**Background**

Builders of motor drives, welders and uninterruptible supplies buy each leg of an inverter as one module. They need an IGBT half-bridge module: two IGBT switches in series, each with an antiparallel diode, insulated from the heat sink. Their sinks, busbars and driver leads already exist. A failed module is replaced whole.

**Goals**

- Block 1200 V on a link of up to 800 V, and carry 300 A at 5 kHz.
- Keep the chips below 150 °C with the mounting face at 100 °C.
- Withstand 4 kV AC for one minute from circuit to mounting face.
- Between power terminals in air, inside and outside the case, keep at least 10 mm of clearance and 12 mm of creepage.
- Weigh no more than 350 g.
- Cost less than 45 euros to make, at 200,000 a year.

**Constraints**

- Footprint of the 62 mm class, at most 107 x 62 mm. Four M6 mounting screws on 93 x 48 mm, tightened to 5 Nm.
- Three M6 busbar connections in line along the module, 28 mm apart, the middle one central. Their seats are 30.5 mm above the sink. Screws reach up to 10 mm below the seat and are tightened to 5 Nm.
- A busbar may pull or push a connection with 100 N during fitting. Bars are supported in service.
- Four control tabs at one end for 2.8 x 0.5 mm push-on receptacles (IEC 61210), free for at least 7 mm. Each takes 53 N on and off.
- −40 to 125 °C. Plastics to UL 94 V-0.

We are a power electronics manufacturer with moulding, presswork, machining, printing, furnaces, plating, wire bonding, potting and electrical test. Regular suppliers cover semiconductors, castings, ceramics, springs, cable, circuit boards, fasteners and solder.

# The design

**A thousand watts through an insulator**

At 300 A and 5 kHz I estimate about 1000 W of loss. I split each switch over two 150 A IGBTs and two 150 A diodes, so an IGBT chip loses about 180 W and a diode 70 W. The brief leaves 50 K between mounting face and chip.

The insulator takes most of that. Alumina 0.63 mm thick under a 12 x 12 mm chip drops 180 × 0.00063 / (24 × 0.000144) = 33 K with no spreading at all. Aluminium nitride would drop about 5 K, but it costs several times as much. Copper on both sides spreads the heat, and I estimate 39 K for the whole stack. The cost target therefore picks alumina.

One tile for both switches would be about 54 x 75 mm. Alumina and copper differ by about 10 millionths per kelvin, so over 165 K its corners would slide about 0.075 mm across the solder. Two tiles of 54 x 37 mm cut that to about 0.05 mm, taken by 0.3 mm of solder. I use two.

Under them goes a copper baseplate, 59.4 x 104.4 x 3 mm, about 160 g of a module of about 330 g. One more millimetre adds 54 g and breaks the 350 g limit. The plate is coined 0.35 mm convex along its length, because soldering takes most of the bow back and the screws pull the rest flat.

**Three hundred amps across two tiles**

Each tile carries a collector foil, an emitter foil and two control tracks, all 0.3 mm copper, 1 mm apart and at least 1 mm inside the tile's edge. The back foil is equally thick, so the copper pulls alike on both faces. I stamp the patterns and bond them under a stencil. Etching a full sheet would hold the gaps better, but it dissolves copper we have paid for.

I allow 25 A in a 0.5 mm aluminium bond wire. Six wires a chip would sit on that limit. Eight carry 150 / 8 = 19 A each, and at 1 mm pitch they just fit the diode's 8 mm of metal. Each wire is stitched twice on the IGBT, then on the diode, then on the emitter foil.

Two copper bridges, 6 x 1.5 mm, join the upper emitter foil to the lower collector foil. They arch over the lower emitter foil, which is at minus potential, and a flat strip would lie only 0.2 mm above it.

The emitter foil is my tightest conductor: 150 A each way through 5 x 0.3 mm is 100 A/mm². It is bonded to cooled ceramic and runs only about 2 K above it.

**Busbars that pull on solder**

The obvious terminal is a frame moulded into the case and wire-bonded to the foils. It would need at least 12 more heavy wires at each of three terminals, which more than doubles the 32 that I already bond. I solder copper strip terminals straight to the foils instead.

The strip is 1.5 mm thick and 12 mm wide at the foot, 18 mm². Each terminal rises from its foot, steps sideways 9 mm, goes up through the lid and folds over a loose M6 nut. The step gives the joint some spring and carries the leg round the screw well. The outer feet run back under the step. The middle one runs the other way, because the lower emitter foil lies there.

With 100 N pulling at the screw, 7.5 mm from the leg, the 12 mm section sees 750 / 4.5 + 100 / 18 = 172 MPa, against about 180 MPa yield for half-hard copper. A strip 0.05 mm thin, or softened in the solder furnace, uses that margin up. That ignores any help from the lid, whose sleeves steady the legs and whose underside stops their 19 mm shoulders. The middle foot's 12 x 8 mm solder sees about 100 / 96 + 750 / 128 = 7 MPa.

The nut sits in a hexagonal pocket. The screw lifts it 0.5 mm against the lug, so copper clamps to copper. A blind well ends 11.5 mm below the seat. I place the fold so that 1.5 mm of plastic stays between pocket and leg slot, below the slot's rounded edge.

The minus and plus legs come within 11.5 mm of each other. That meets the clearance, but a flat lid underside would give only 11.5 mm of creepage. A 3 mm barrier between them raises the shortest path, round its ends, to about 15 mm. Outside, the 6 mm deep grooves between the pads give about 23 mm.

**Four tabs at one end, two switches to reach**

Tabs moulded into the housing would leave their solder joints buried once the housing is on. I mould the four brass tabs into a separate carrier that is pegged and glued to the plate, so the leads are soldered with all sides open. The lower switch's pair is twisted and runs most of the length of the module. Each chip's gate return has its own sense wire, and each switch its own sense track, apart from the load current.

A pull of 53 N is held by plastic through three 1.2 mm holes: 53 / (6 × 1.13) = 8 MPa of shear, against roughly 50 MPa for the plastic. The carrier's bar is trapped under the housing's tower floors.

**Keeping plastic out of the screw joint**

Housing, lid and carrier are moulded in PBT-GF30 V0. At 200,000 a year the tools pay, and the parts draw along one direction, with slides only for the lid's hooks.

Plastic creeps, so the mounting screws bear on cold-formed steel bushings. At 5 Nm a screw pulls about 5 / (0.2 × 0.006) = 4.2 kN, and the bushing's 29 mm² shoulder puts about 145 MPa on the hard-rolled plate, which yields at about 250 MPa as rolled. Soldering above 221 °C can lower that. Knurled spigots press into counterbores, and flanges hold the housing on its silicone bead. The plate's holes have only 2 mm of copper outside them at the rounded corners, so they are drilled.

Silicone gel fills the case to 11 mm above the sink, 2.3 mm over the bridges and more than 4 mm over the power wires. It swells when hot, so I leave air above it and four 1 mm vents in the middle pad.

**Two solders, then fold last**

Foils are bonded to the tiles. Chips go on with tin-antimony solder, which melts at 245 °C, and the wires are bonded. Tiles, bridges and terminals then join the plate with tin-silver, which melts at 221 °C, so the chips stay put. The tab carrier and its leads follow.

The housing comes down with its wet bead and the bushings are pressed in. Gel is poured through the open window. The lid passes over the upright lugs and snaps under two rails with six hooks. Nuts drop in, and only then are the lugs folded: a folded lug could not pass its 1.7 mm slot.

Chips, solder preforms, nuts and lead wire are bought.

**Against the brief**

- Footprint 106.4 x 61.4 mm, screws on 93 x 48 mm, seats at 30.5 mm and 28 mm apart: met.
- Mass: copper 210 g, plastics 52 g, gel 33 g and the rest 34 g make about 330 g, under 350 g: met.
- Clearance 11.5 mm, creepage about 15 mm at the worst place: met.
- Screw depth 11.5 mm, tabs free for 8.5 mm: met.
- Mounting torque: open until the plate's yield after soldering is known. If it nears 145 MPa, the plate needs a silver-bearing copper.
- Busbar torque of 5 Nm: to be tested, because the 1.5 mm pocket wall is thin if a thread seizes.
- Busbar load of 100 N: the copper's 4% margin is too little to show it. The lid's share must be worked out before release, or the 12 mm section widened, and the middle solder joint is to be tested.
- Tab load of 53 N: the anchor holes pass by the sum; the way on through the carrier's bar and the tower floors is to be tested.
- 1200 V, 300 A at 5 kHz, 4 kV insulation and chip temperature (about 139 °C by estimate): to be tested.
- −40 to 125 °C: to be tested, above all the solder under the tiles. Its fatigue life at 0.05 / 0.3 = 17% shear must be worked out first.
- V-0: the plastic grade has it, but its UL listing must cover the housing's 0.8 mm skirt, which isn't shown yet.
- Cost: not costed, so 45 euros is unproven until parts and work are priced. Alumina, stamped copper and snap assembly serve it. The eight soldered lead ends work against it, and I accept them for the open access.

The plate's bow needs trimming on first samples. The case is not hermetic. In a short circuit the module relies on the driver switching off within 10 µs.

design.py (build123d, millimetres) builds the pieces and their assembly, and ends with product, the parts list, where each made piece names the folder of its shop programs. Its other words: joins: how the copies of a body hold; order: each copy with the way it comes from, and how far; stands: false if it is held, hung or bolted down; mounted: what a wall, door or bench holds; set: formed after fitting; along: threaded on before the wire is fixed; part_of: the larger machine; in_place: wound, tied or threaded where it sits; yearly: how many are made in a year; spec: the ratings, loads, sizes and flows of such a product; tools: tool points with their payload; harnesses: wires and cables with their ends, holds and runs, cut to length; tolerances: datums, sizes and fits that matter, by piece.

FILE: design.py
"""Dual IGBT half-bridge module, 62 mm class, 1200 V 300 A.

From -y the lugs are AC, minus and plus. The upper switch lies on the +y substrate, the lower on the -y one:
plus > collector foil > chips > bond wires > emitter foil > bridges > collector foil (AC) > chips > bond wires
> emitter foil > minus. Ceramic and gel insulate all this from the plate, which its screws earth to the heat sink.
"""
from math import pi

from build123d import *


# Standard faces of the 62 mm module
LENGTH, WIDTH, HEIGHT = 106.4, 61.4, 30.5
FIX_X, FIX_Y, FIX_D = 48, 93, 6.4
PITCH = 28

# Baseplate and bushings
PLATE_T, PLATE_INSET, PLATE_R = 3, 1, 7
BOW = 0.35  # coined convex by this over its length; soldering leaves about 0.1, which the screws pull flat
PLATE_W, PLATE_L = WIDTH - 2 * PLATE_INSET, LENGTH - 2 * PLATE_INSET
SEAT_D, SEAT_H, PRESS = 7.4, 2.3, 0.06  # counterbore, and interference over a bushing's straight knurl
FLANGE_D, FLANGE_T, FLANGE_R, MOUTH_R = 11.4, 0.8, 0.3, 0.6
BARREL_D, SPIGOT_H, LEAD_IN = 9.6, 2, 0.3

# Housing
DRAFT, CORNER_R, EDGE_R = 0.75, 0.8, 0.4
WALL, ROOT_R, PLAY, SNUG = 2, 0.5, 0.2, 0.15
SKIRT_Z, EAR_Z, DECK_Z, TOWER_Z = 2.2, 5.1, 23, 26
RECESS_R = 6.5
NOSE_W, WAIST_L = FIX_X - 2 * RECESS_R, FIX_Y - 2 * RECESS_R
TOWER_W, TOWER_L = 14.8, 9.8
TOWER_X, TOWER_Y = (NOSE_W - TOWER_W) / 2, (LENGTH - TOWER_L) / 2
POCKET_W, POCKET_L, POCKET_Z = 11.4, 6.6, 22
KEY_W, KEY_L = 1.1, 5
BEAD_T = 0.5
RAIL_T, RAIL_L, RAIL_Z = 1.4, 72, 12  # rails under the window's long edges
FLOOR_Z = POCKET_Z - WALL
SKIRT_T, CEILING_Z, LEDGE_Z = PLATE_INSET - PLAY, DECK_Z - WALL, DECK_Z - WALL / 2

# Lid
PAD_W, PAD_L, PAD_Z = 30, 22, 29
SLOT_W, SLOT_L, FOLD_R = 14.6, 1.7, 1
LID_L = 2 * PITCH + PAD_L
VENT_D, VENT_X, VENT_Y = 1, 16.2, 7.2
NUT_AF, NUT_H, THREAD = 10, 5.2, 6  # ISO 4032 M6
NUT_Z, WELL_D, WELL_Z = 23.3, 6.6, 19  # floors of nut pocket and screw well
LEDGE_W, BOSS_WALL, RIB_T = 1, 1.5, 1.2
SLEEVE_W, FUNNEL, BARRIER_H = 19.6, 0.7, 3
HOOK_W, HOOK_T, BARB, BARB_LAND, BARB_L, OVERTRAVEL = 8, 1.2, 0.6, 0.5, 3, 0.1
ROOF_Z, CATCH_Z = PAD_Z - WALL, RAIL_Z - OVERTRAVEL

# Control tabs: IEC 61210, 2.8 x 0.5
TAB_W, TAB_T, TAB_TIP, TAB_HOLE, TAB_HOLE_Z = 2.8, 0.5, 0.5, 1.2, 28.75
GATE_TAB_X, SENSE_TAB_X = 13.5, 7.5
BLIND_W, BLIND_L, BLIND_H = 0.65, 3.4, 1  # slots in the empty towers
TAIL_W, TAIL_L, TAIL_Z, EYE_D, ANCHOR_ZS = 2, 6, 8.5, 0.8, (13, 16, 19)
TAB_HOLES = [(TAIL_W / 2 - TAIL_L, TAIL_Z, EYE_D), *[(0, z, TAB_HOLE) for z in (*ANCHOR_ZS, TAB_HOLE_Z)]]

# Tab carrier
POST_W, CARRIER_L, HEAD_CHAMFER = 2.5, 4.8, 0.5
PEG_D, PEG_H, PEG_HOLE_D, PEG_HOLE_H = 2.8, 1.2, 3, 1.5
HEAD_X, HEAD_W = (GATE_TAB_X + SENSE_TAB_X) / 2, GATE_TAB_X - SENSE_TAB_X + POST_W

# Substrate, in bands from the middle of the module outward
TILE_W, TILE_L, TILE_T, FOIL_T, FOIL_R, GAP = 54, 37, 0.63, 0.3, 0.5, 1
EMITTER_L, COLLECTOR_L, TRACK_L, TRACK_W = 5, 24, 1.5, 40
LAND_W, LAND_L = 14, 6  # tongue of the emitter foil, for the minus terminal's foot
FOIL_W, BACK_L, TILE_Y = TILE_W - 2 * GAP, TILE_L - 2 * GAP, (TILE_L + GAP) / 2
EMITTER_Y = TILE_Y - (BACK_L - EMITTER_L) / 2
COLLECTOR_Y = EMITTER_Y + GAP + (EMITTER_L + COLLECTOR_L) / 2
GATE_Y = COLLECTOR_Y + GAP + (COLLECTOR_L + TRACK_L) / 2
SENSE_Y = GATE_Y + GAP + TRACK_L

# Chips, solder, bond wires and gel
IGBT, DIODE, CHIP_T, METAL_T, CHIP_RIM, GATE_PAD = 12, 9, 0.12, 0.02, 0.5, 1.4
CHIP_X, IGBT_Y, DIODE_Y = 14, 24.5, 13
GATE_PAD_Y = (IGBT - GATE_PAD) / 2 - CHIP_RIM
TILE_SOLDER_T, CHIP_SOLDER_T, FOOT_SOLDER_T = 0.3, 0.1, 0.2
BACK_Z = PLATE_T + TILE_SOLDER_T
FOIL_Z = BACK_Z + FOIL_T + TILE_T
COPPER_Z = FOIL_Z + FOIL_T
CHIP_H = CHIP_SOLDER_T + CHIP_T + METAL_T
WIRE_D, WIRES, WIRE_PITCH, STITCH = 0.5, 8, 1, 3
FINE_D, SENSE_X = 0.3, 4.5
BOND_L, FINE_BOND_L, BOND_SQUASH, LOOP_H = 1.4, 0.8, 0.03, 1.6
BOND_BEND = 2  # bend radius in wire diameters
GEL_Z = 11
LEAD_X, LEAD_Z, TWIST_YS = -9.5, 9, (-22, 30)  # lane of the lower switch's leads, and the ends of their twist
GATE_LEAD_L, SENSE_LEAD_L, TAB_END_L, TWIST_LS, TRACK_END_L = 21, 14, 12, (32, 21), 21  # free lengths of the leads
LAP_X, LAP_RISE = 4, 0.3  # where a lead lies on its track, and the slope at which it leaves

# Power terminals and bridges
LUG_W, LUG_TIP, LUG_CHAMFER, LUG_HOLE_W, LUG_HOLE_L, NOTCH_R = 14, 7.8, 1, 6.5, 8.5, 0.6
STRIP_T, BEND_R = HEIGHT - PAD_Z, 1.2  # the lug fills its height over the pad, with no air under it
LEG_Y = 7.5
SHOULDER_W, SHOULDER_H = 19, 4.5  # bears under the lid when a busbar pulls
FOOT_W, FOOT_L, STEP_H, STEP_L = 12, 10, 8, 9  # foot and relief step
BRIDGE_W, BRIDGE_L, BRIDGE_SPAN, BRIDGE_H, BRIDGE_X, BRIDGE_Y = 6, 19, 10, 2.5, 22.5, -3.5
FOOT_SOLDER_L, BRIDGE_SOLDER_L = 8, 4
FOOT_Z, MID_R, RISER_Y = COPPER_Z + FOOT_SOLDER_T + STRIP_T / 2, BEND_R + STRIP_T / 2, LEG_Y - STEP_L
LUG_H, SHOULDER_Z = HEIGHT - FOOT_Z - STRIP_T / 2, CEILING_Z - FOOT_Z - SHOULDER_H / 2
NOTCH_FROM_TIP = LUG_TIP + LEG_Y - MID_R + pi * MID_R / 4
MIDDLE_PATH, OUTER_PATH = ([(RISER_Y + way * FOOT_L, 0), (RISER_Y, 0), (RISER_Y, STEP_H),
                            (LEG_Y, STEP_H), (LEG_Y, LUG_H), (-LUG_TIP, LUG_H)] for way in (-1, 1))
BRIDGE_PATH = [(-BRIDGE_L / 2, 0), (-BRIDGE_SPAN / 2, 0), (BRIDGE_H - BRIDGE_SPAN / 2, BRIDGE_H),
               (BRIDGE_SPAN / 2 - BRIDGE_H, BRIDGE_H), (BRIDGE_SPAN / 2, 0), (BRIDGE_L / 2, 0)]

FIXINGS = GridLocations(FIX_X, FIX_Y, 2, 2).locations
TOWERS = GridLocations(2 * TOWER_X, 2 * TOWER_Y, 2, 2).locations
POLES = [Pos(0, -PITCH), Pos(0, 0), Pos(0, PITCH) * Rot(0, 0, 180)]  # AC, minus, plus
TAB_XS = [GATE_TAB_X, SENSE_TAB_X, -GATE_TAB_X, -SENSE_TAB_X]  # upper switch, then lower
CARRIER, HEADS, TABS = Pos(0, TOWER_Y), [Pos(x, 0) for x in (-HEAD_X, HEAD_X)], [Pos(x, 0) for x in TAB_XS]


def on_tiles(y, z, xs=(0,)):
    """Places on the upper switch's substrate, then on the lower's."""
    return [Rot(0, 0, turn) * Pos(x, y, z) for turn in (0, 180) for x in xs]


def on_chips(y, z, xs=(0,)):
    return on_tiles(y, z, [side * CHIP_X + x for side in (-1, 1) for x in xs])


TILE_SOLDERS, BACK_FOILS, TILES = (on_tiles(TILE_Y, z) for z in (PLATE_T, BACK_Z, BACK_Z + FOIL_T))
EMITTER_FOILS, COLLECTOR_FOILS = on_tiles(EMITTER_Y, FOIL_Z), on_tiles(COLLECTOR_Y, FOIL_Z)
TRACKS = on_tiles(GATE_Y, FOIL_Z) + on_tiles(SENSE_Y, FOIL_Z)
IGBT_SOLDERS, DIODE_SOLDERS = (on_chips(y, COPPER_Z) for y in (IGBT_Y, DIODE_Y))
IGBTS, DIODES = (on_chips(y, COPPER_Z + CHIP_SOLDER_T) for y in (IGBT_Y, DIODE_Y))
POWER_BONDS = on_chips(IGBT_Y, COPPER_Z + WIRE_D / 2 - BOND_SQUASH,
                       [(i - (WIRES - 1) / 2) * WIRE_PITCH for i in range(WIRES)])
GATE_BONDS, SENSE_BONDS = (on_chips(IGBT_Y, COPPER_Z + FINE_D / 2 - BOND_SQUASH, [x]) for x in (0, SENSE_X))
BRIDGES = [Pos(x, BRIDGE_Y, FOOT_Z) for x in (-BRIDGE_X, BRIDGE_X)]
BRIDGE_SOLDERS = [Pos(x, BRIDGE_Y + way * (BRIDGE_L - BRIDGE_SOLDER_L) / 2, COPPER_Z)
                  for x in (-BRIDGE_X, BRIDGE_X) for way in (1, -1)]
AC, MINUS, PLUS = (pole * Pos(0, 0, FOOT_Z) for pole in POLES)
FOOT_SOLDERS = [pole * Pos(0, RISER_Y + way * (FOOT_L - FOOT_SOLDER_L / 2), COPPER_Z) for pole, way in zip(POLES, (1, -1, 1))]


def bond_path(foot, *bonds):
    """Centre line (y, z) of a bond wire: a flat foot at each bond and a loop to the next."""
    path = []
    for y, z in bonds:
        if path:
            start, span = path[-1][0], y - foot / 2 - path[-1][0]
            path.append((start + span / 2, min(LOOP_H, span / 2)))
        path += [(y - foot / 2, z), (y + foot / 2, z)]
    return path


POWER_PATH = bond_path(BOND_L, (EMITTER_Y - IGBT_Y, 0), (DIODE_Y - IGBT_Y, CHIP_H), (-STITCH, CHIP_H), (STITCH, CHIP_H))
GATE_PATH, SENSE_PATH = (bond_path(FINE_BOND_L, (GATE_PAD_Y, CHIP_H), (y - IGBT_Y, 0)) for y in (GATE_Y, SENSE_Y))


def level(z):
    return Plane.XY.offset(z)


def down_from(z):
    """A plane that looks down; its x runs toward -x."""
    return Plane((0, 0, z), x_dir=(-1, 0, 0), z_dir=(0, 0, -1))


def base_outline(inset):
    with BuildSketch() as outline:
        RectangleRounded(WIDTH - 2 * inset, LENGTH - 2 * inset, (WIDTH - FIX_X) / 2 - inset)
    return outline.sketch


def wall_outline(inset):
    """The case in plan, with a recess round each fixing screw."""
    with BuildSketch() as outline:
        Rectangle(WIDTH - 2 * inset, WAIST_L - 2 * inset)
        Rectangle(NOSE_W - 2 * inset, LENGTH - 2 * inset)
        corners = outline.vertices().sort_by_distance((0, 0, 0))
        fillet(corners[4:], CORNER_R)
        fillet(outline.vertices().sort_by_distance((0, 0, 0))[:4], RECESS_R + inset)
    return outline.sketch


def layer(width, length, thickness, radius=0):
    with BuildPart() as p:
        with BuildSketch() as outline:
            Rectangle(width, length)
            if radius:
                fillet(outline.vertices(), radius)
        extrude(amount=thickness)
    return p.part


def bent_strip(path, width):
    with BuildPart() as p:
        with BuildLine(Plane.YZ):
            FilletPolyline(path, radius=MID_R)
        with BuildSketch(Plane.XZ.offset(-path[0][0])):
            Rectangle(width, STRIP_T)
        sweep()
    return p.part


def bond_wire(path, d):
    with BuildPart() as p:
        with BuildLine(Plane.YZ):
            FilletPolyline(path, radius=BOND_BEND * d)
        with BuildSketch(Plane((0, *path[0]), x_dir=(0, 0, 1), z_dir=(0, 1, 0))):
            Circle(d / 2)
        sweep()
    return p.part


def make_baseplate():
    """Flat, as it lies on its heat sink."""
    with BuildPart() as p:
        with BuildSketch():
            RectangleRounded(PLATE_W, PLATE_L, PLATE_R)
        extrude(amount=PLATE_T)
        with Locations(level(PLATE_T)), Locations(FIXINGS):
            CounterBoreHole(FIX_D / 2, SEAT_D / 2, SEAT_H)
        with Locations(level(PLATE_T)), Locations(CARRIER), Locations(HEADS):
            Hole(PEG_HOLE_D / 2, PEG_HOLE_H)
    return p.part


def make_housing():
    with BuildPart() as p:
        # Ears, walls and towers
        for outline, top in ((base_outline(0), EAR_Z), (wall_outline(0), DECK_Z)):
            with BuildSketch(level(SKIRT_Z)):
                add(outline)
            extrude(amount=top - SKIRT_Z, taper=DRAFT)
            fillet(p.edges().group_by(Axis.Z)[-1], EDGE_R)
        with BuildSketch(level(SKIRT_Z)), Locations(TOWERS):
            RectangleRounded(TOWER_W, TOWER_L, CORNER_R)
        extrude(amount=TOWER_Z - SKIRT_Z, taper=DRAFT)
        fillet(p.edges().group_by(Axis.Z)[-1], EDGE_R / 2)
        # Rebates for plate and bead, and the room inside
        for outline, bottom, top, taper in ((base_outline(SKIRT_T), SKIRT_Z, PLATE_T, 0),
                                            (wall_outline(SKIRT_T), PLATE_T, PLATE_T + BEAD_T, 0),
                                            (wall_outline(WALL), PLATE_T + BEAD_T, CEILING_Z, DRAFT)):
            with BuildSketch(level(bottom)):
                add(outline)
            extrude(amount=top - bottom, taper=taper, mode=Mode.SUBTRACT)
        fillet(p.edges().filter_by_position(Axis.Z, CEILING_Z - PLAY, CEILING_Z + PLAY), ROOT_R)
        # Floors under the towers
        with BuildSketch(level(FLOOR_Z)), Locations(TOWERS):
            RectangleRounded(TOWER_W - WALL, TOWER_L - WALL, CORNER_R)
        extrude(amount=CEILING_Z - FLOOR_Z)
        # Plug pockets; a key in those on +x tells the two switches apart
        with BuildSketch(down_from(TOWER_Z)):
            with Locations(TOWERS):
                Rectangle(POCKET_W, POCKET_L)
            with Locations(((POCKET_W - KEY_W) / 2 - TOWER_X, 0)), GridLocations(0, 2 * TOWER_Y + POCKET_L - KEY_L, 1, 2):
                Rectangle(KEY_W, KEY_L, mode=Mode.SUBTRACT)
        extrude(amount=TOWER_Z - POCKET_Z, taper=DRAFT, mode=Mode.SUBTRACT)
        # Blind slots in the empty pockets; the carrier's heads close the floors of the other two
        with BuildSketch(level(POCKET_Z)), Locations((0, -TOWER_Y)), Locations(TABS):
            Rectangle(BLIND_W, BLIND_L)
        extrude(amount=-BLIND_H, mode=Mode.SUBTRACT)
        with BuildSketch(level(FLOOR_Z)), Locations(CARRIER), Locations(HEADS):
            Rectangle(HEAD_W + 2 * PLAY, CARRIER_L + 2 * PLAY)
        extrude(amount=WALL, mode=Mode.SUBTRACT)
        # Window for the lid
        for bottom, inset in ((CEILING_Z, LEDGE_W - PLAY), (LEDGE_Z, -PLAY)):
            with BuildSketch(level(bottom)):
                RectangleRounded(PAD_W - 2 * inset, LID_L - 2 * inset, CORNER_R)
            extrude(amount=DECK_Z - bottom, mode=Mode.SUBTRACT)
        # Rails stiffen the deck and catch the lid's hooks
        with BuildSketch(down_from(CEILING_Z)), GridLocations(PAD_W - 2 * (LEDGE_W - PLAY) + RAIL_T, 0, 2, 1):
            Rectangle(RAIL_T, RAIL_L)
        extrude(amount=CEILING_Z - RAIL_Z, taper=DRAFT)
        with BuildSketch(level(PLATE_T)), Locations(FIXINGS):
            Circle(BARREL_D / 2 + PLAY)
        extrude(amount=EAR_Z - PLATE_T, mode=Mode.SUBTRACT)
    return p.part


def hook_pair():
    """Two snap arms that hang from a pad's side walls and lean out to the housing's rails"""
    root = PAD_W / 2 - LEDGE_W
    catch, tip = root + PLAY, CATCH_Z - BARB_L
    with BuildPart() as p:
        with BuildSketch(down_from(ROOF_Z)):
            Rectangle(WIDTH, HOOK_W)
        extrude(amount=ROOF_Z - tip, taper=DRAFT)
        with BuildSketch(Plane.XZ):
            Polygon((root, ROOF_Z), (root - HOOK_T - PLAY, ROOF_Z), (root - HOOK_T, CEILING_Z), (root - BARB - SNUG, tip), (root, tip),
                    (catch + BARB, CATCH_Z - BARB_LAND), (catch + BARB, CATCH_Z), (catch, CATCH_Z), (root, CEILING_Z), align=None)
            mirror(about=Plane.YZ)
        extrude(amount=HOOK_W, both=True, mode=Mode.INTERSECT)
    return p.part


def make_lid():
    pocket, hooks = NUT_AF / 2 + SNUG, hook_pair()
    with BuildPart() as p:
        with BuildSketch(level(LEDGE_Z)):
            RectangleRounded(PAD_W, LID_L, CORNER_R)
        extrude(amount=DECK_Z - LEDGE_Z, taper=DRAFT)
        with BuildSketch(level(LEDGE_Z)), Locations(POLES):
            RectangleRounded(PAD_W, PAD_L, CORNER_R)
        extrude(amount=PAD_Z - LEDGE_Z, taper=DRAFT)
        fillet(p.edges().group_by(Axis.Z)[-1], EDGE_R)
        # Spigot, hollows, and ribbed bosses round the nuts and screw tips
        with BuildSketch(level(CEILING_Z)):
            RectangleRounded(PAD_W - 2 * LEDGE_W, LID_L - 2 * LEDGE_W, CORNER_R)
        extrude(amount=LEDGE_Z - CEILING_Z)
        with BuildSketch(level(CEILING_Z)), Locations(POLES):
            RectangleRounded(PAD_W - 2 * WALL, PAD_L - 2 * WALL, CORNER_R)
        extrude(amount=ROOF_Z - CEILING_Z, taper=DRAFT, mode=Mode.SUBTRACT)
        fillet(p.edges().filter_by_position(Axis.Z, ROOF_Z - PLAY, ROOF_Z + PLAY), ROOT_R)
        with BuildSketch(down_from(ROOF_Z)), Locations(POLES):
            RegularPolygon(pocket + BOSS_WALL, 6, major_radius=False)
        extrude(amount=ROOF_Z - CEILING_Z, taper=DRAFT)
        with BuildSketch(down_from(ROOF_Z)), Locations(POLES):
            Rectangle(PAD_W - WALL, RIB_T)
        extrude(amount=ROOF_Z - NUT_Z, taper=DRAFT)
        with BuildSketch(down_from(ROOF_Z)), Locations(POLES):
            Circle(WELL_D / 2 + BOSS_WALL)
        extrude(amount=ROOF_Z - WELL_Z + BOSS_WALL, taper=DRAFT)
        # Sleeves hold the legs while the lugs are folded, and end on their shoulders
        with BuildSketch(down_from(ROOF_Z)), Locations(POLES), Locations((0, LEG_Y)):
            Rectangle(SLEEVE_W, SLOT_L + 2 * BOSS_WALL)
        extrude(amount=ROOF_Z - CEILING_Z, taper=DRAFT)
        # Barriers under the grooves lengthen the creepage between the legs
        with BuildSketch(down_from(CEILING_Z)), GridLocations(0, PITCH, 1, 2):
            Rectangle(PAD_W - 2 * LEDGE_W, RIB_T)
        extrude(amount=BARRIER_H, taper=DRAFT)
        with Locations(POLES):
            add(hooks)
        # Nut pockets over blind wells
        with BuildSketch(down_from(PAD_Z)), Locations(POLES):
            RegularPolygon(pocket, 6, major_radius=False)
        extrude(amount=PAD_Z - NUT_Z, taper=DRAFT, mode=Mode.SUBTRACT)
        with BuildSketch(down_from(NUT_Z)), Locations(POLES):
            Circle(WELL_D / 2)
        extrude(amount=NUT_Z - WELL_Z, taper=DRAFT, mode=Mode.SUBTRACT)
        # Slots for the legs, rounded where the lug is folded over, with a funnel below; vents in the middle pad
        with BuildSketch(down_from(PAD_Z)), Locations(POLES), Locations((0, LEG_Y)):
            Rectangle(SLOT_W, SLOT_L)
        extrude(amount=PAD_Z - CEILING_Z, taper=-DRAFT, mode=Mode.SUBTRACT)
        fillet(slot_edges(p.part, PAD_Z, [-1]), FOLD_R)
        chamfer(slot_edges(p.part, CEILING_Z, [-1, 1]), FUNNEL)
        with BuildSketch(level(ROOF_Z)), GridLocations(VENT_X, VENT_Y, 2, 2):
            Circle(VENT_D / 2)
        extrude(amount=WALL, mode=Mode.SUBTRACT)
    return p.part


def slot_edges(lid, z, sides):
    middles = [(pole * Pos(0, LEG_Y + side * SLOT_L / 2, z)).position for pole in POLES for side in sides]
    return [min(lid.edges(), key=lambda edge: (edge.center() - middle).length) for middle in middles]


def bushing_section():
    """Half section (r, z); the shoulder at z = 0 takes the screw's load to the plate, past the plastic, and the flange holds the ear down."""
    bore, spigot, neck = FIX_D / 2, (SEAT_D + PRESS) / 2, EAR_Z - PLATE_T
    return [(bore, -SPIGOT_H), (spigot - LEAD_IN, -SPIGOT_H), (spigot, LEAD_IN - SPIGOT_H), (spigot, 0),
            (BARREL_D / 2, 0), (BARREL_D / 2, neck), (FLANGE_D / 2, neck),
            (FLANGE_D / 2, neck + FLANGE_T), (bore, neck + FLANGE_T)]


def make_bushing():
    # The spigot's knurl is drawn plain, at its crests
    with BuildPart() as p:
        with BuildSketch(Plane.XZ) as section:
            Polygon(bushing_section(), align=None)
            for end, radius in ((0, MOUTH_R), (-1, FLANGE_R)):
                fillet(section.vertices().group_by(Axis.Y)[-1].sort_by(Axis.X)[end], radius)
        revolve(axis=Axis.Z)
    return p.part


def terminal(path):
    """Foot, relief step, leg with its shoulders, and lug; the lug is the last stretch of the path."""
    line = (Plane.YZ * FilletPolyline(path, radius=MID_R)).wire()
    tip, hole, fold = (Plane(line @ u, x_dir=line % u, z_dir=(line % u).cross(Vector(1, 0, 0)))
                       for u in (1 - back / line.length for back in (0, LUG_TIP, NOTCH_FROM_TIP)))
    with BuildPart() as p:
        add(bent_strip(path, SHOULDER_W))
        with BuildSketch(Plane.XZ) as front:
            with Locations((0, SHOULDER_Z)):
                Rectangle(SHOULDER_W, SHOULDER_H)
                Rectangle(FOOT_W, line.length, align=(Align.CENTER, Align.MAX))
                Rectangle(LUG_W, line.length, align=(Align.CENTER, Align.MIN))
            fillet(front.vertices().sort_by_distance((0, SHOULDER_Z, 0))[:4], LEAD_IN)
        extrude(amount=PITCH, both=True, mode=Mode.INTERSECT)
        chamfer(p.edges().filter_by(Axis(tip.origin, tip.z_dir)).sort_by_distance(tip.origin)[:2], LUG_CHAMFER)
        with BuildSketch(hole):
            SlotOverall(LUG_HOLE_L, LUG_HOLE_W)
        # A notch at each end sets the line of the fold
        with BuildSketch(fold), GridLocations(0, LUG_W, 1, 2):
            Circle(NOTCH_R)
        extrude(amount=STRIP_T, both=True, mode=Mode.SUBTRACT)
    return p.part


def make_outer_terminal():
    return terminal(OUTER_PATH)


def make_middle_terminal():
    return terminal(MIDDLE_PATH)


def tab_outline():
    """(y, z): the blade runs down through the carrier and turns into a solder tail under the gel."""
    edge, low, high = TAB_W / 2, TAIL_Z - TAIL_W / 2, TAIL_Z + TAIL_W / 2
    return [(-TAIL_L, low), (edge, low), (edge, HEIGHT - TAB_TIP), (edge - TAB_TIP, HEIGHT),
            (TAB_TIP - edge, HEIGHT), (-edge, HEIGHT - TAB_TIP), (-edge, high), (-TAIL_L, high)]


def make_control_tab():
    with BuildPart() as p:
        with BuildSketch(Plane.YZ):
            Polygon(tab_outline(), align=None)
            for y, z, d in TAB_HOLES:
                with Locations((y, z)):
                    Circle(d / 2, mode=Mode.SUBTRACT)
        extrude(amount=TAB_T / 2, both=True)
    return p.part


def carrier_body():
    """Four posts on a pegged sole; two heads rise into the towers, and the bar between them is trapped under their floors."""
    upward, head_h, bar_h = (Align.CENTER, Align.MIN), POCKET_Z - PLATE_T, FLOOR_Z - SNUG - PLATE_T
    with BuildPart() as p:
        with BuildSketch(Plane.XZ), Locations((0, PLATE_T)):
            Rectangle(2 * HEAD_X, bar_h, align=upward)
            with Locations(HEADS):
                Rectangle(HEAD_W, head_h, align=upward)
            with Locations((0, WALL)):
                Rectangle(2 * HEAD_X - HEAD_W, bar_h - 2 * WALL, align=upward, mode=Mode.SUBTRACT)
                with Locations(HEADS):
                    Rectangle(HEAD_W - 2 * POST_W, head_h - 2 * WALL, align=upward, mode=Mode.SUBTRACT)
        extrude(amount=CARRIER_L / 2, both=True, taper=DRAFT)
        with Locations((0, 0, PLATE_T)), Locations(HEADS):
            Cylinder(PEG_D / 2, 2 * PEG_H)
        chamfer(p.edges().group_by(Axis.Z)[0], LEAD_IN)
        rims = p.edges().filter_by_position(Axis.Z, POCKET_Z - PLAY, POCKET_Z)
        chamfer([edge for edge in rims if abs(edge.center().Y) > PLAY], HEAD_CHAMFER)
    return p.part


def make_tab_carrier():
    """Moulded round the four tabs and through their anchor holes."""
    body, tab = carrier_body(), make_control_tab()
    with BuildPart() as p:
        add(body)
        with Locations(TABS):
            add(tab, mode=Mode.SUBTRACT)
    return p.part


def make_nut():
    with BuildPart() as p:
        with BuildSketch():
            RegularPolygon(NUT_AF / 2, 6, major_radius=False)
            Circle(THREAD / 2, mode=Mode.SUBTRACT)
        extrude(amount=NUT_H)
        chamfer(p.edges().filter_by(GeomType.CIRCLE), LEAD_IN)
    return p.part


def make_ceramic_tile():
    return layer(TILE_W, TILE_L, TILE_T)


# The copper pattern is stamped before it is bonded, not etched after
def make_back_foil():
    return layer(FOIL_W, BACK_L, FOIL_T, FOIL_R)


def foil_outline(length, side):
    """A band with the minus land standing out of its outer edge (side 1), or notched into its inner edge for it (side -1)."""
    x, y, land = FOIL_W / 2, side * length / 2, LAND_W / 2 + (GAP if side < 0 else 0)
    return [(-x, -y), (x, -y), (x, y), (land, y), (land, y + LAND_L), (-land, y + LAND_L), (-land, y), (-x, y)][::side]


def power_foil(outline):
    with BuildPart() as p:
        with BuildSketch() as band:
            Polygon(outline, align=None)
            fillet(band.vertices(), FOIL_R)
        extrude(amount=FOIL_T)
    return p.part


def make_collector_foil():
    return power_foil(foil_outline(COLLECTOR_L, -1))


def make_emitter_foil():
    return power_foil(foil_outline(EMITTER_L, 1))


def make_control_track():
    return layer(TRACK_W, TRACK_L, FOIL_T, FOIL_R)


def make_tile_solder():
    return layer(FOIL_W, BACK_L, TILE_SOLDER_T, FOIL_R)


def make_chip_solder(side):
    return layer(side, side, CHIP_SOLDER_T)


def make_foot_solder():
    return layer(FOOT_W, FOOT_SOLDER_L, FOOT_SOLDER_T)


def make_bridge_solder():
    return layer(BRIDGE_W, BRIDGE_SOLDER_L, FOOT_SOLDER_T)


def make_igbt_chip():
    """Collector below; on top the emitter metal and, apart from it, the gate pad."""
    with BuildPart() as p:
        add(layer(IGBT, IGBT, CHIP_T))
        with BuildSketch(level(CHIP_T)):
            Rectangle(IGBT - 2 * CHIP_RIM, IGBT - 2 * CHIP_RIM)
            with Locations((0, GATE_PAD_Y)):
                Rectangle(GATE_PAD + CHIP_RIM, GATE_PAD + CHIP_RIM, mode=Mode.SUBTRACT)
                Rectangle(GATE_PAD, GATE_PAD)
        extrude(amount=METAL_T)
    return p.part


def make_diode_chip():
    """Cathode below, anode metal on top."""
    with BuildPart() as p:
        add(layer(DIODE, DIODE, CHIP_T))
        with BuildSketch(level(CHIP_T)):
            Rectangle(DIODE - 2 * CHIP_RIM, DIODE - 2 * CHIP_RIM)
        extrude(amount=METAL_T)
    return p.part


def make_power_bond():
    return bond_wire(POWER_PATH, WIRE_D)


def make_gate_bond():
    return bond_wire(GATE_PATH, FINE_D)


def make_sense_bond():
    return bond_wire(SENSE_PATH, FINE_D)


def make_bridge():
    return bent_strip(BRIDGE_PATH, BRIDGE_W)


def make_sealing_bead():
    with BuildPart() as p:
        with BuildSketch():
            add(wall_outline(SKIRT_T))
            add(wall_outline(WALL), mode=Mode.SUBTRACT)
        extrude(amount=BEAD_T)
    return p.part


def make_gel():
    """The room inside the case up to a level above the bridges, less the pieces in it."""
    # The control leads lie in it too, and their room is not cut out
    covered = [(make_tile_solder(), TILE_SOLDERS), (make_back_foil(), BACK_FOILS), (make_ceramic_tile(), TILES),
               (make_collector_foil(), COLLECTOR_FOILS), (make_emitter_foil(), EMITTER_FOILS),
               (make_control_track(), TRACKS), (make_chip_solder(IGBT), IGBT_SOLDERS),
               (make_chip_solder(DIODE), DIODE_SOLDERS), (make_igbt_chip(), IGBTS), (make_diode_chip(), DIODES),
               (make_bridge(), BRIDGES), (make_outer_terminal(), [AC, PLUS]), (make_middle_terminal(), [MINUS]),
               (make_foot_solder(), FOOT_SOLDERS), (make_bridge_solder(), BRIDGE_SOLDERS), (hook_pair(), POLES),
               (carrier_body(), [CARRIER]), (make_control_tab(), [CARRIER * place for place in TABS]),
               (make_gate_bond(), GATE_BONDS), (make_sense_bond(), SENSE_BONDS), (make_power_bond(), POWER_BONDS)]
    with BuildPart() as p:
        with BuildSketch(level(PLATE_T + BEAD_T)) as room:
            add(wall_outline(WALL))
        extrude(amount=GEL_Z - PLATE_T - BEAD_T, taper=DRAFT)
        extrude(room.sketch, amount=-BEAD_T)
        for piece, places in covered:
            with Locations(places):
                add(piece, mode=Mode.SUBTRACT)
    return p.part


if __name__ == "__main__":
    bushing, outer_terminal, tab, nut = make_bushing(), make_outer_terminal(), make_control_tab(), make_nut()
    tile, back_foil, tile_solder = make_ceramic_tile(), make_back_foil(), make_tile_solder()
    collector_foil, emitter_foil, track = make_collector_foil(), make_emitter_foil(), make_control_track()
    igbt, diode, bridge = make_igbt_chip(), make_diode_chip(), make_bridge()
    igbt_solder, diode_solder = make_chip_solder(IGBT), make_chip_solder(DIODE)
    foot_solder, bridge_solder = make_foot_solder(), make_bridge_solder()
    power_bond, gate_bond, sense_bond = make_power_bond(), make_gate_bond(), make_sense_bond()
    assembly = Compound(children=[
        Location() * make_baseplate(),  # Baseplate-1
        Location() * make_housing(),  # Housing-1
        Location() * make_lid(),  # Lid-1
        Location((0, 0, PLATE_T)) * make_sealing_bead(),  # Sealing bead-1
        Location() * make_gel(),  # Gel-1
        *[place * Pos(0, 0, PLATE_T) * bushing for place in FIXINGS],  # Bushing
        *[place * outer_terminal for place in (AC, PLUS)],  # Outer terminal
        MINUS * make_middle_terminal(),  # Middle terminal-1
        *[place * Pos(0, 0, NUT_Z) * nut for place in POLES],  # Nut
        CARRIER * make_tab_carrier(),  # Tab carrier-1
        *[CARRIER * place * tab for place in TABS],  # Control tab
        *[place * tile_solder for place in TILE_SOLDERS],  # Tile solder
        *[place * back_foil for place in BACK_FOILS],  # Back foil
        *[place * tile for place in TILES],  # Ceramic tile
        *[place * collector_foil for place in COLLECTOR_FOILS],  # Collector foil
        *[place * emitter_foil for place in EMITTER_FOILS],  # Emitter foil
        *[place * track for place in TRACKS],  # Control track
        *[place * igbt_solder for place in IGBT_SOLDERS],  # IGBT solder
        *[place * diode_solder for place in DIODE_SOLDERS],  # Diode solder
        *[place * igbt for place in IGBTS],  # IGBT chip
        *[place * diode for place in DIODES],  # Diode chip
        *[place * power_bond for place in POWER_BONDS],  # Power bond
        *[place * gate_bond for place in GATE_BONDS],  # Gate bond
        *[place * sense_bond for place in SENSE_BONDS],  # Sense bond
        *[place * bridge for place in BRIDGES],  # Bridge
        *[place * foot_solder for place in FOOT_SOLDERS],  # Foot solder
        *[place * bridge_solder for place in BRIDGE_SOLDERS],  # Bridge solder
    ])


def copies(name, count, first=1):
    return [f"{name}-{i}" for i in range(first, first + count)]


def put(*names):
    return {"put": list(names), "from": [0, 0, 1], "travel": 50}


def substrate(n):
    """Joins and steps of one switch: 1 is the upper, 2 the lower."""
    tile, back, collector, emitter = (f"{name}-{n}" for name in ("Ceramic tile", "Back foil", "Collector foil", "Emitter foil"))
    gate, sense = f"Control track-{n}", f"Control track-{n + 2}"
    # In the furnace a stencil keeps the top foils in place, and a trace of oxygen in the nitrogen oxidises them
    joins = [[foil, tile, "braze"] for foil in (back, collector, emitter, gate, sense)]
    steps = [{"group": f"substrate {n}", "steps": [{"put": [back]}, put(tile), put(collector, emitter, gate, sense)]},
             {"put": [f"@substrate {n}"]}]
    solders, chips, bonds = [], [], []
    for k in (2 * n - 1, 2 * n):
        igbt, diode = f"IGBT chip-{k}", f"Diode chip-{k}"
        for chip, solder in ((igbt, f"IGBT solder-{k}"), (diode, f"Diode solder-{k}")):
            joins += [[solder, collector, "solder"], [chip, solder, "solder"]]  # vacuum reflow
            solders.append(solder)
            chips.append(chip)
        lands = {wire: (igbt, diode, emitter) for wire in copies("Power bond", WIRES, (k - 1) * WIRES + 1)}
        lands |= {f"Gate bond-{k}": (igbt, gate), f"Sense bond-{k}": (igbt, sense)}
        joins += [[wire, land, "weld"] for wire in lands for land in lands[wire]]
        bonds += lands
    return joins, {"group": f"switch {n}", "steps": steps + [put(*solders), put(*chips), put(*bonds)]}


def control_pair(n, side, runs, **holds):
    """Gate and emitter leads of switch n: lapped on the middle of its tracks on a hot plate, before the housing goes on."""
    ends = {}
    for name, tab, track, y in (("gate", 2 * n - 1, n, GATE_Y), ("sense", 2 * n, n + 2, SENSE_Y)):
        ends[f"{name} tab"] = {"on": f"Control tab-{tab}", "by": "solder",
                               "at": [TAB_XS[tab - 1], TOWER_Y - TAIL_L, TAIL_Z], "out": [0, -1, 0]}
        ends[f"{name} track"] = {"on": f"Control track-{track}", "by": "solder",
                                 "at": [-side * LAP_X, side * y, COPPER_Z], "out": [side, 0, LAP_RISE]}
    return {"name": f"Control pair {n}", "after": "@tabs", "ends": ends, "runs": runs, "holds": holds,
            "wires": [[f"G{n}", "gate tab.1", "gate track.1", "AWG26 PTFE red", 0.5],
                      [f"E{n}", "sense tab.1", "sense track.1", "AWG26 PTFE black", 0.5]]}


FEET = {"Foot solder-1": ("Outer terminal-1", "Collector foil-2"), "Foot solder-2": ("Middle terminal-1", "Emitter foil-2"),
        "Foot solder-3": ("Outer terminal-2", "Collector foil-1"),
        "Bridge solder-1": ("Bridge-1", "Emitter foil-1"), "Bridge solder-2": ("Bridge-1", "Collector foil-2"),
        "Bridge solder-3": ("Bridge-2", "Emitter foil-1"), "Bridge solder-4": ("Bridge-2", "Collector foil-2")}
(UPPER_JOINS, UPPER_STEPS), (LOWER_JOINS, LOWER_STEPS) = substrate(1), substrate(2)
COPPER = {"material": "copper ETP", "finish": "copper"}
PLATED = {"material": "copper ETP", "finish": "nickel"}  # one grade for hard plate R290 and half-hard strip R240
CASE = {"material": "PBT-GF30 V0", "finish": "#e8e8e5 plastic"}
ALUMINIUM = {"material": "aluminium 1350", "finish": "aluminium"}
SOLDER = {"material": "tin-silver solder", "finish": "tin"}  # melts at 221 C
CHIP_SOLDER = {"material": "tin-antimony solder", "finish": "tin"}  # melts at 245 C, so stays solid in the second reflow

product = {
    "name": "Dual IGBT half-bridge module, 62 mm, 1200 V 300 A",
    "yearly": 200000,
    "pieces": {
        "Baseplate": {"folder": "baseplate", **PLATED},
        "Housing": {"folder": "housing", **CASE},
        "Lid": {"folder": "lid", **CASE},
        "Sealing bead": {"folder": "sealing_bead", "material": "silicone", "finish": "light grey rubber"},
        "Gel": {"folder": "gel", "material": "silicone gel", "finish": "clear"},
        "Bushing": {"folder": "bushing", "material": "cold-heading steel C10C", "finish": "nickel"},
        "Outer terminal": {"folder": "outer_terminal", **PLATED, "set": True},
        "Middle terminal": {"folder": "middle_terminal", **PLATED, "set": True},
        "Nut": {"bought": "ISO4032 M6"},  # loose in its pocket, its screw lifts it 0.5 to the lug; no joint
        "Control tab": {"folder": "control_tab", "material": "brass C260", "finish": "tin"},
        "Tab carrier": {"folder": "tab_carrier", **CASE},
        "Ceramic tile": {"folder": "ceramic_tile", "material": "ceramic Al2O3", "finish": "white ceramic"},
        "Back foil": {"folder": "back_foil", **COPPER},
        "Collector foil": {"folder": "collector_foil", **COPPER},
        "Emitter foil": {"folder": "emitter_foil", **COPPER},
        "Control track": {"folder": "control_track", **COPPER},
        "Bridge": {"folder": "bridge", **PLATED},
        "Power bond": {"folder": "power_bond", **ALUMINIUM},
        "Gate bond": {"folder": "gate_bond", **ALUMINIUM},
        "Sense bond": {"folder": "sense_bond", **ALUMINIUM},
        "Tile solder": {"bought": "solder preform SnAg3.5 52 x 35 x 0.3", **SOLDER, "grams": 4},
        "IGBT solder": {"bought": "solder preform SnSb10 12 x 12 x 0.1", **CHIP_SOLDER, "grams": 0.1},
        "Diode solder": {"bought": "solder preform SnSb10 9 x 9 x 0.1", **CHIP_SOLDER, "grams": 0.06},
        "Foot solder": {"bought": "solder preform SnAg3.5 12 x 8 x 0.2", **SOLDER, "grams": 0.14},
        "Bridge solder": {"bought": "solder preform SnAg3.5 6 x 4 x 0.2", **SOLDER, "grams": 0.04},
        "IGBT chip": {"bought": "trench IGBT chip 1200 V 150 A with gate resistor, 12 x 12, 180 W",
                      "material": "metallised silicon", "finish": "dark grey", "grams": 0.04},
        "Diode chip": {"bought": "soft-recovery diode chip 1200 V 150 A, 9 x 9, 70 W",
                       "material": "metallised silicon", "finish": "light grey", "grams": 0.02},
    },
    "joins": [
        *UPPER_JOINS, *LOWER_JOINS,
        *[[f"Tile solder-{n}", face, "solder"] for n in (1, 2) for face in ("Baseplate-1", f"Back foil-{n}")],
        # One reflow jig, pinned in the fixing holes, frames the tiles and hangs each terminal by its shoulders
        *[[solder, face, "solder"] for solder in FEET for face in FEET[solder]],
        *[["Tab carrier-1", tab, "overmould"] for tab in copies("Control tab", 4)],
        # Silicone adhesive beds the carrier's sole and seals round its heads
        ["Tab carrier-1", "Baseplate-1", "glue"], ["Tab carrier-1", "Housing-1", "glue"],
        *[[bushing, "Baseplate-1", "press"] for bushing in copies("Bushing", 4)],
        ["Sealing bead-1", "Housing-1", "glue"], ["Sealing bead-1", "Baseplate-1", "glue"], ["Gel-1", "Housing-1", "glue"],
        ["Lid-1", "Housing-1", "snap"],
    ],
    "order": [
        UPPER_STEPS, LOWER_STEPS,
        {"put": ["Baseplate-1"]}, put(*copies("Tile solder", 2)), put("@switch 1"), put("@switch 2"),
        put(*FEET), put(*copies("Bridge", 2), *copies("Outer terminal", 2), "Middle terminal-1"),
        {"group": "tabs", "steps": [{"put": copies("Control tab", 4)}, put("Tab carrier-1")]}, put("@tabs"),
        {"group": "case", "steps": [{"put": ["Housing-1"]}, {"put": ["Sealing bead-1"], "in_place": "poured"}]},
        put("@case"), put(*copies("Bushing", 4)),
        {"put": ["Gel-1"], "in_place": "poured"},
        put("Lid-1"), put(*copies("Nut", 3)),  # the lugs stand upright until the nuts are in
    ],
    "harnesses": [control_pair(1, 1, [["gate tab", GATE_LEAD_L, "gate track"], ["sense tab", SENSE_LEAD_L, "sense track"]]),
                  control_pair(2, -1, [["gate tab", TAB_END_L, "near"], ["sense tab", TAB_END_L, "near"],
                                       {"via": ["near", TWIST_LS[0], "dab", TWIST_LS[1], "far"], "cover": "twisted"},
                                       ["far", TRACK_END_L, "gate track"], ["far", TRACK_END_L, "sense track"]],
                               far={"at": [LEAD_X, TWIST_YS[0], LEAD_Z], "along": [0, -1, 0]},
                               near={"at": [LEAD_X, TWIST_YS[1], LEAD_Z], "along": [0, -1, 0]},
                               # The minus terminal is at this pair's own potential
                               dab={"by": "glue", "on": "Middle terminal-1", "at": [-FOOT_W / 2 - STRIP_T, RISER_Y, LEAD_Z],
                                    "along": [0, -1, 0]})],
    "tolerances": {
        "Baseplate": {"features": [{"at": [place.position.X, place.position.Y, PLATE_T - SEAT_H / 2], "d": SEAT_D, "size": "JS8"}
                                   for place in FIXINGS]},
        "Bushing": {"features": [{"at": [(SEAT_D + PRESS) / 2, 0, -SPIGOT_H / 2], "size": [-0.025, 0.025]}]},
    },
    "part_of": "inverter",
    "stands": False,
    "mounted": ["Baseplate-1"],
    # 1200 V is what it blocks, on a link of 600 to 800 V; it bears the 1.2 kA for 10 microseconds only
    # At 300 A it loses 570 W in conduction, 400 W in switching at 5 kHz and 30 W in bonds and terminals
    "spec": {"size": [LENGTH, WIDTH, HEIGHT], "grams": 310, "volts": 1200, "amps": 300, "ka": 1.2, "watts_lost": 1000,
             "cooling": "baseplate on a heat sink", "celsius": [-40, 125],
             "mates": [["Baseplate-1", "module 62", [0, 0, 0], [0, 0, 1]], *[[nut, "M6"] for nut in copies("Nut", 3)]],
             "loads": [{"on": "Control tab-1", "newtons": 53, "way": [0, 0, -1]},  # a receptacle is pushed on
                       {"on": "Control tab-2", "newtons": 53, "way": [0, 0, 1]},  # and pulled off
                       {"on": "Outer terminal-1", "newtons": 100, "way": [0, 0, 1]},  # a busbar pulls
                       {"on": "Middle terminal-1", "newtons": 100, "way": [0, 0, -1]}],  # a busbar is bolted down
             "swap": {"pull": [0, 0, 1], "grip": "Housing-1", "live": False, "tools": True}},
}
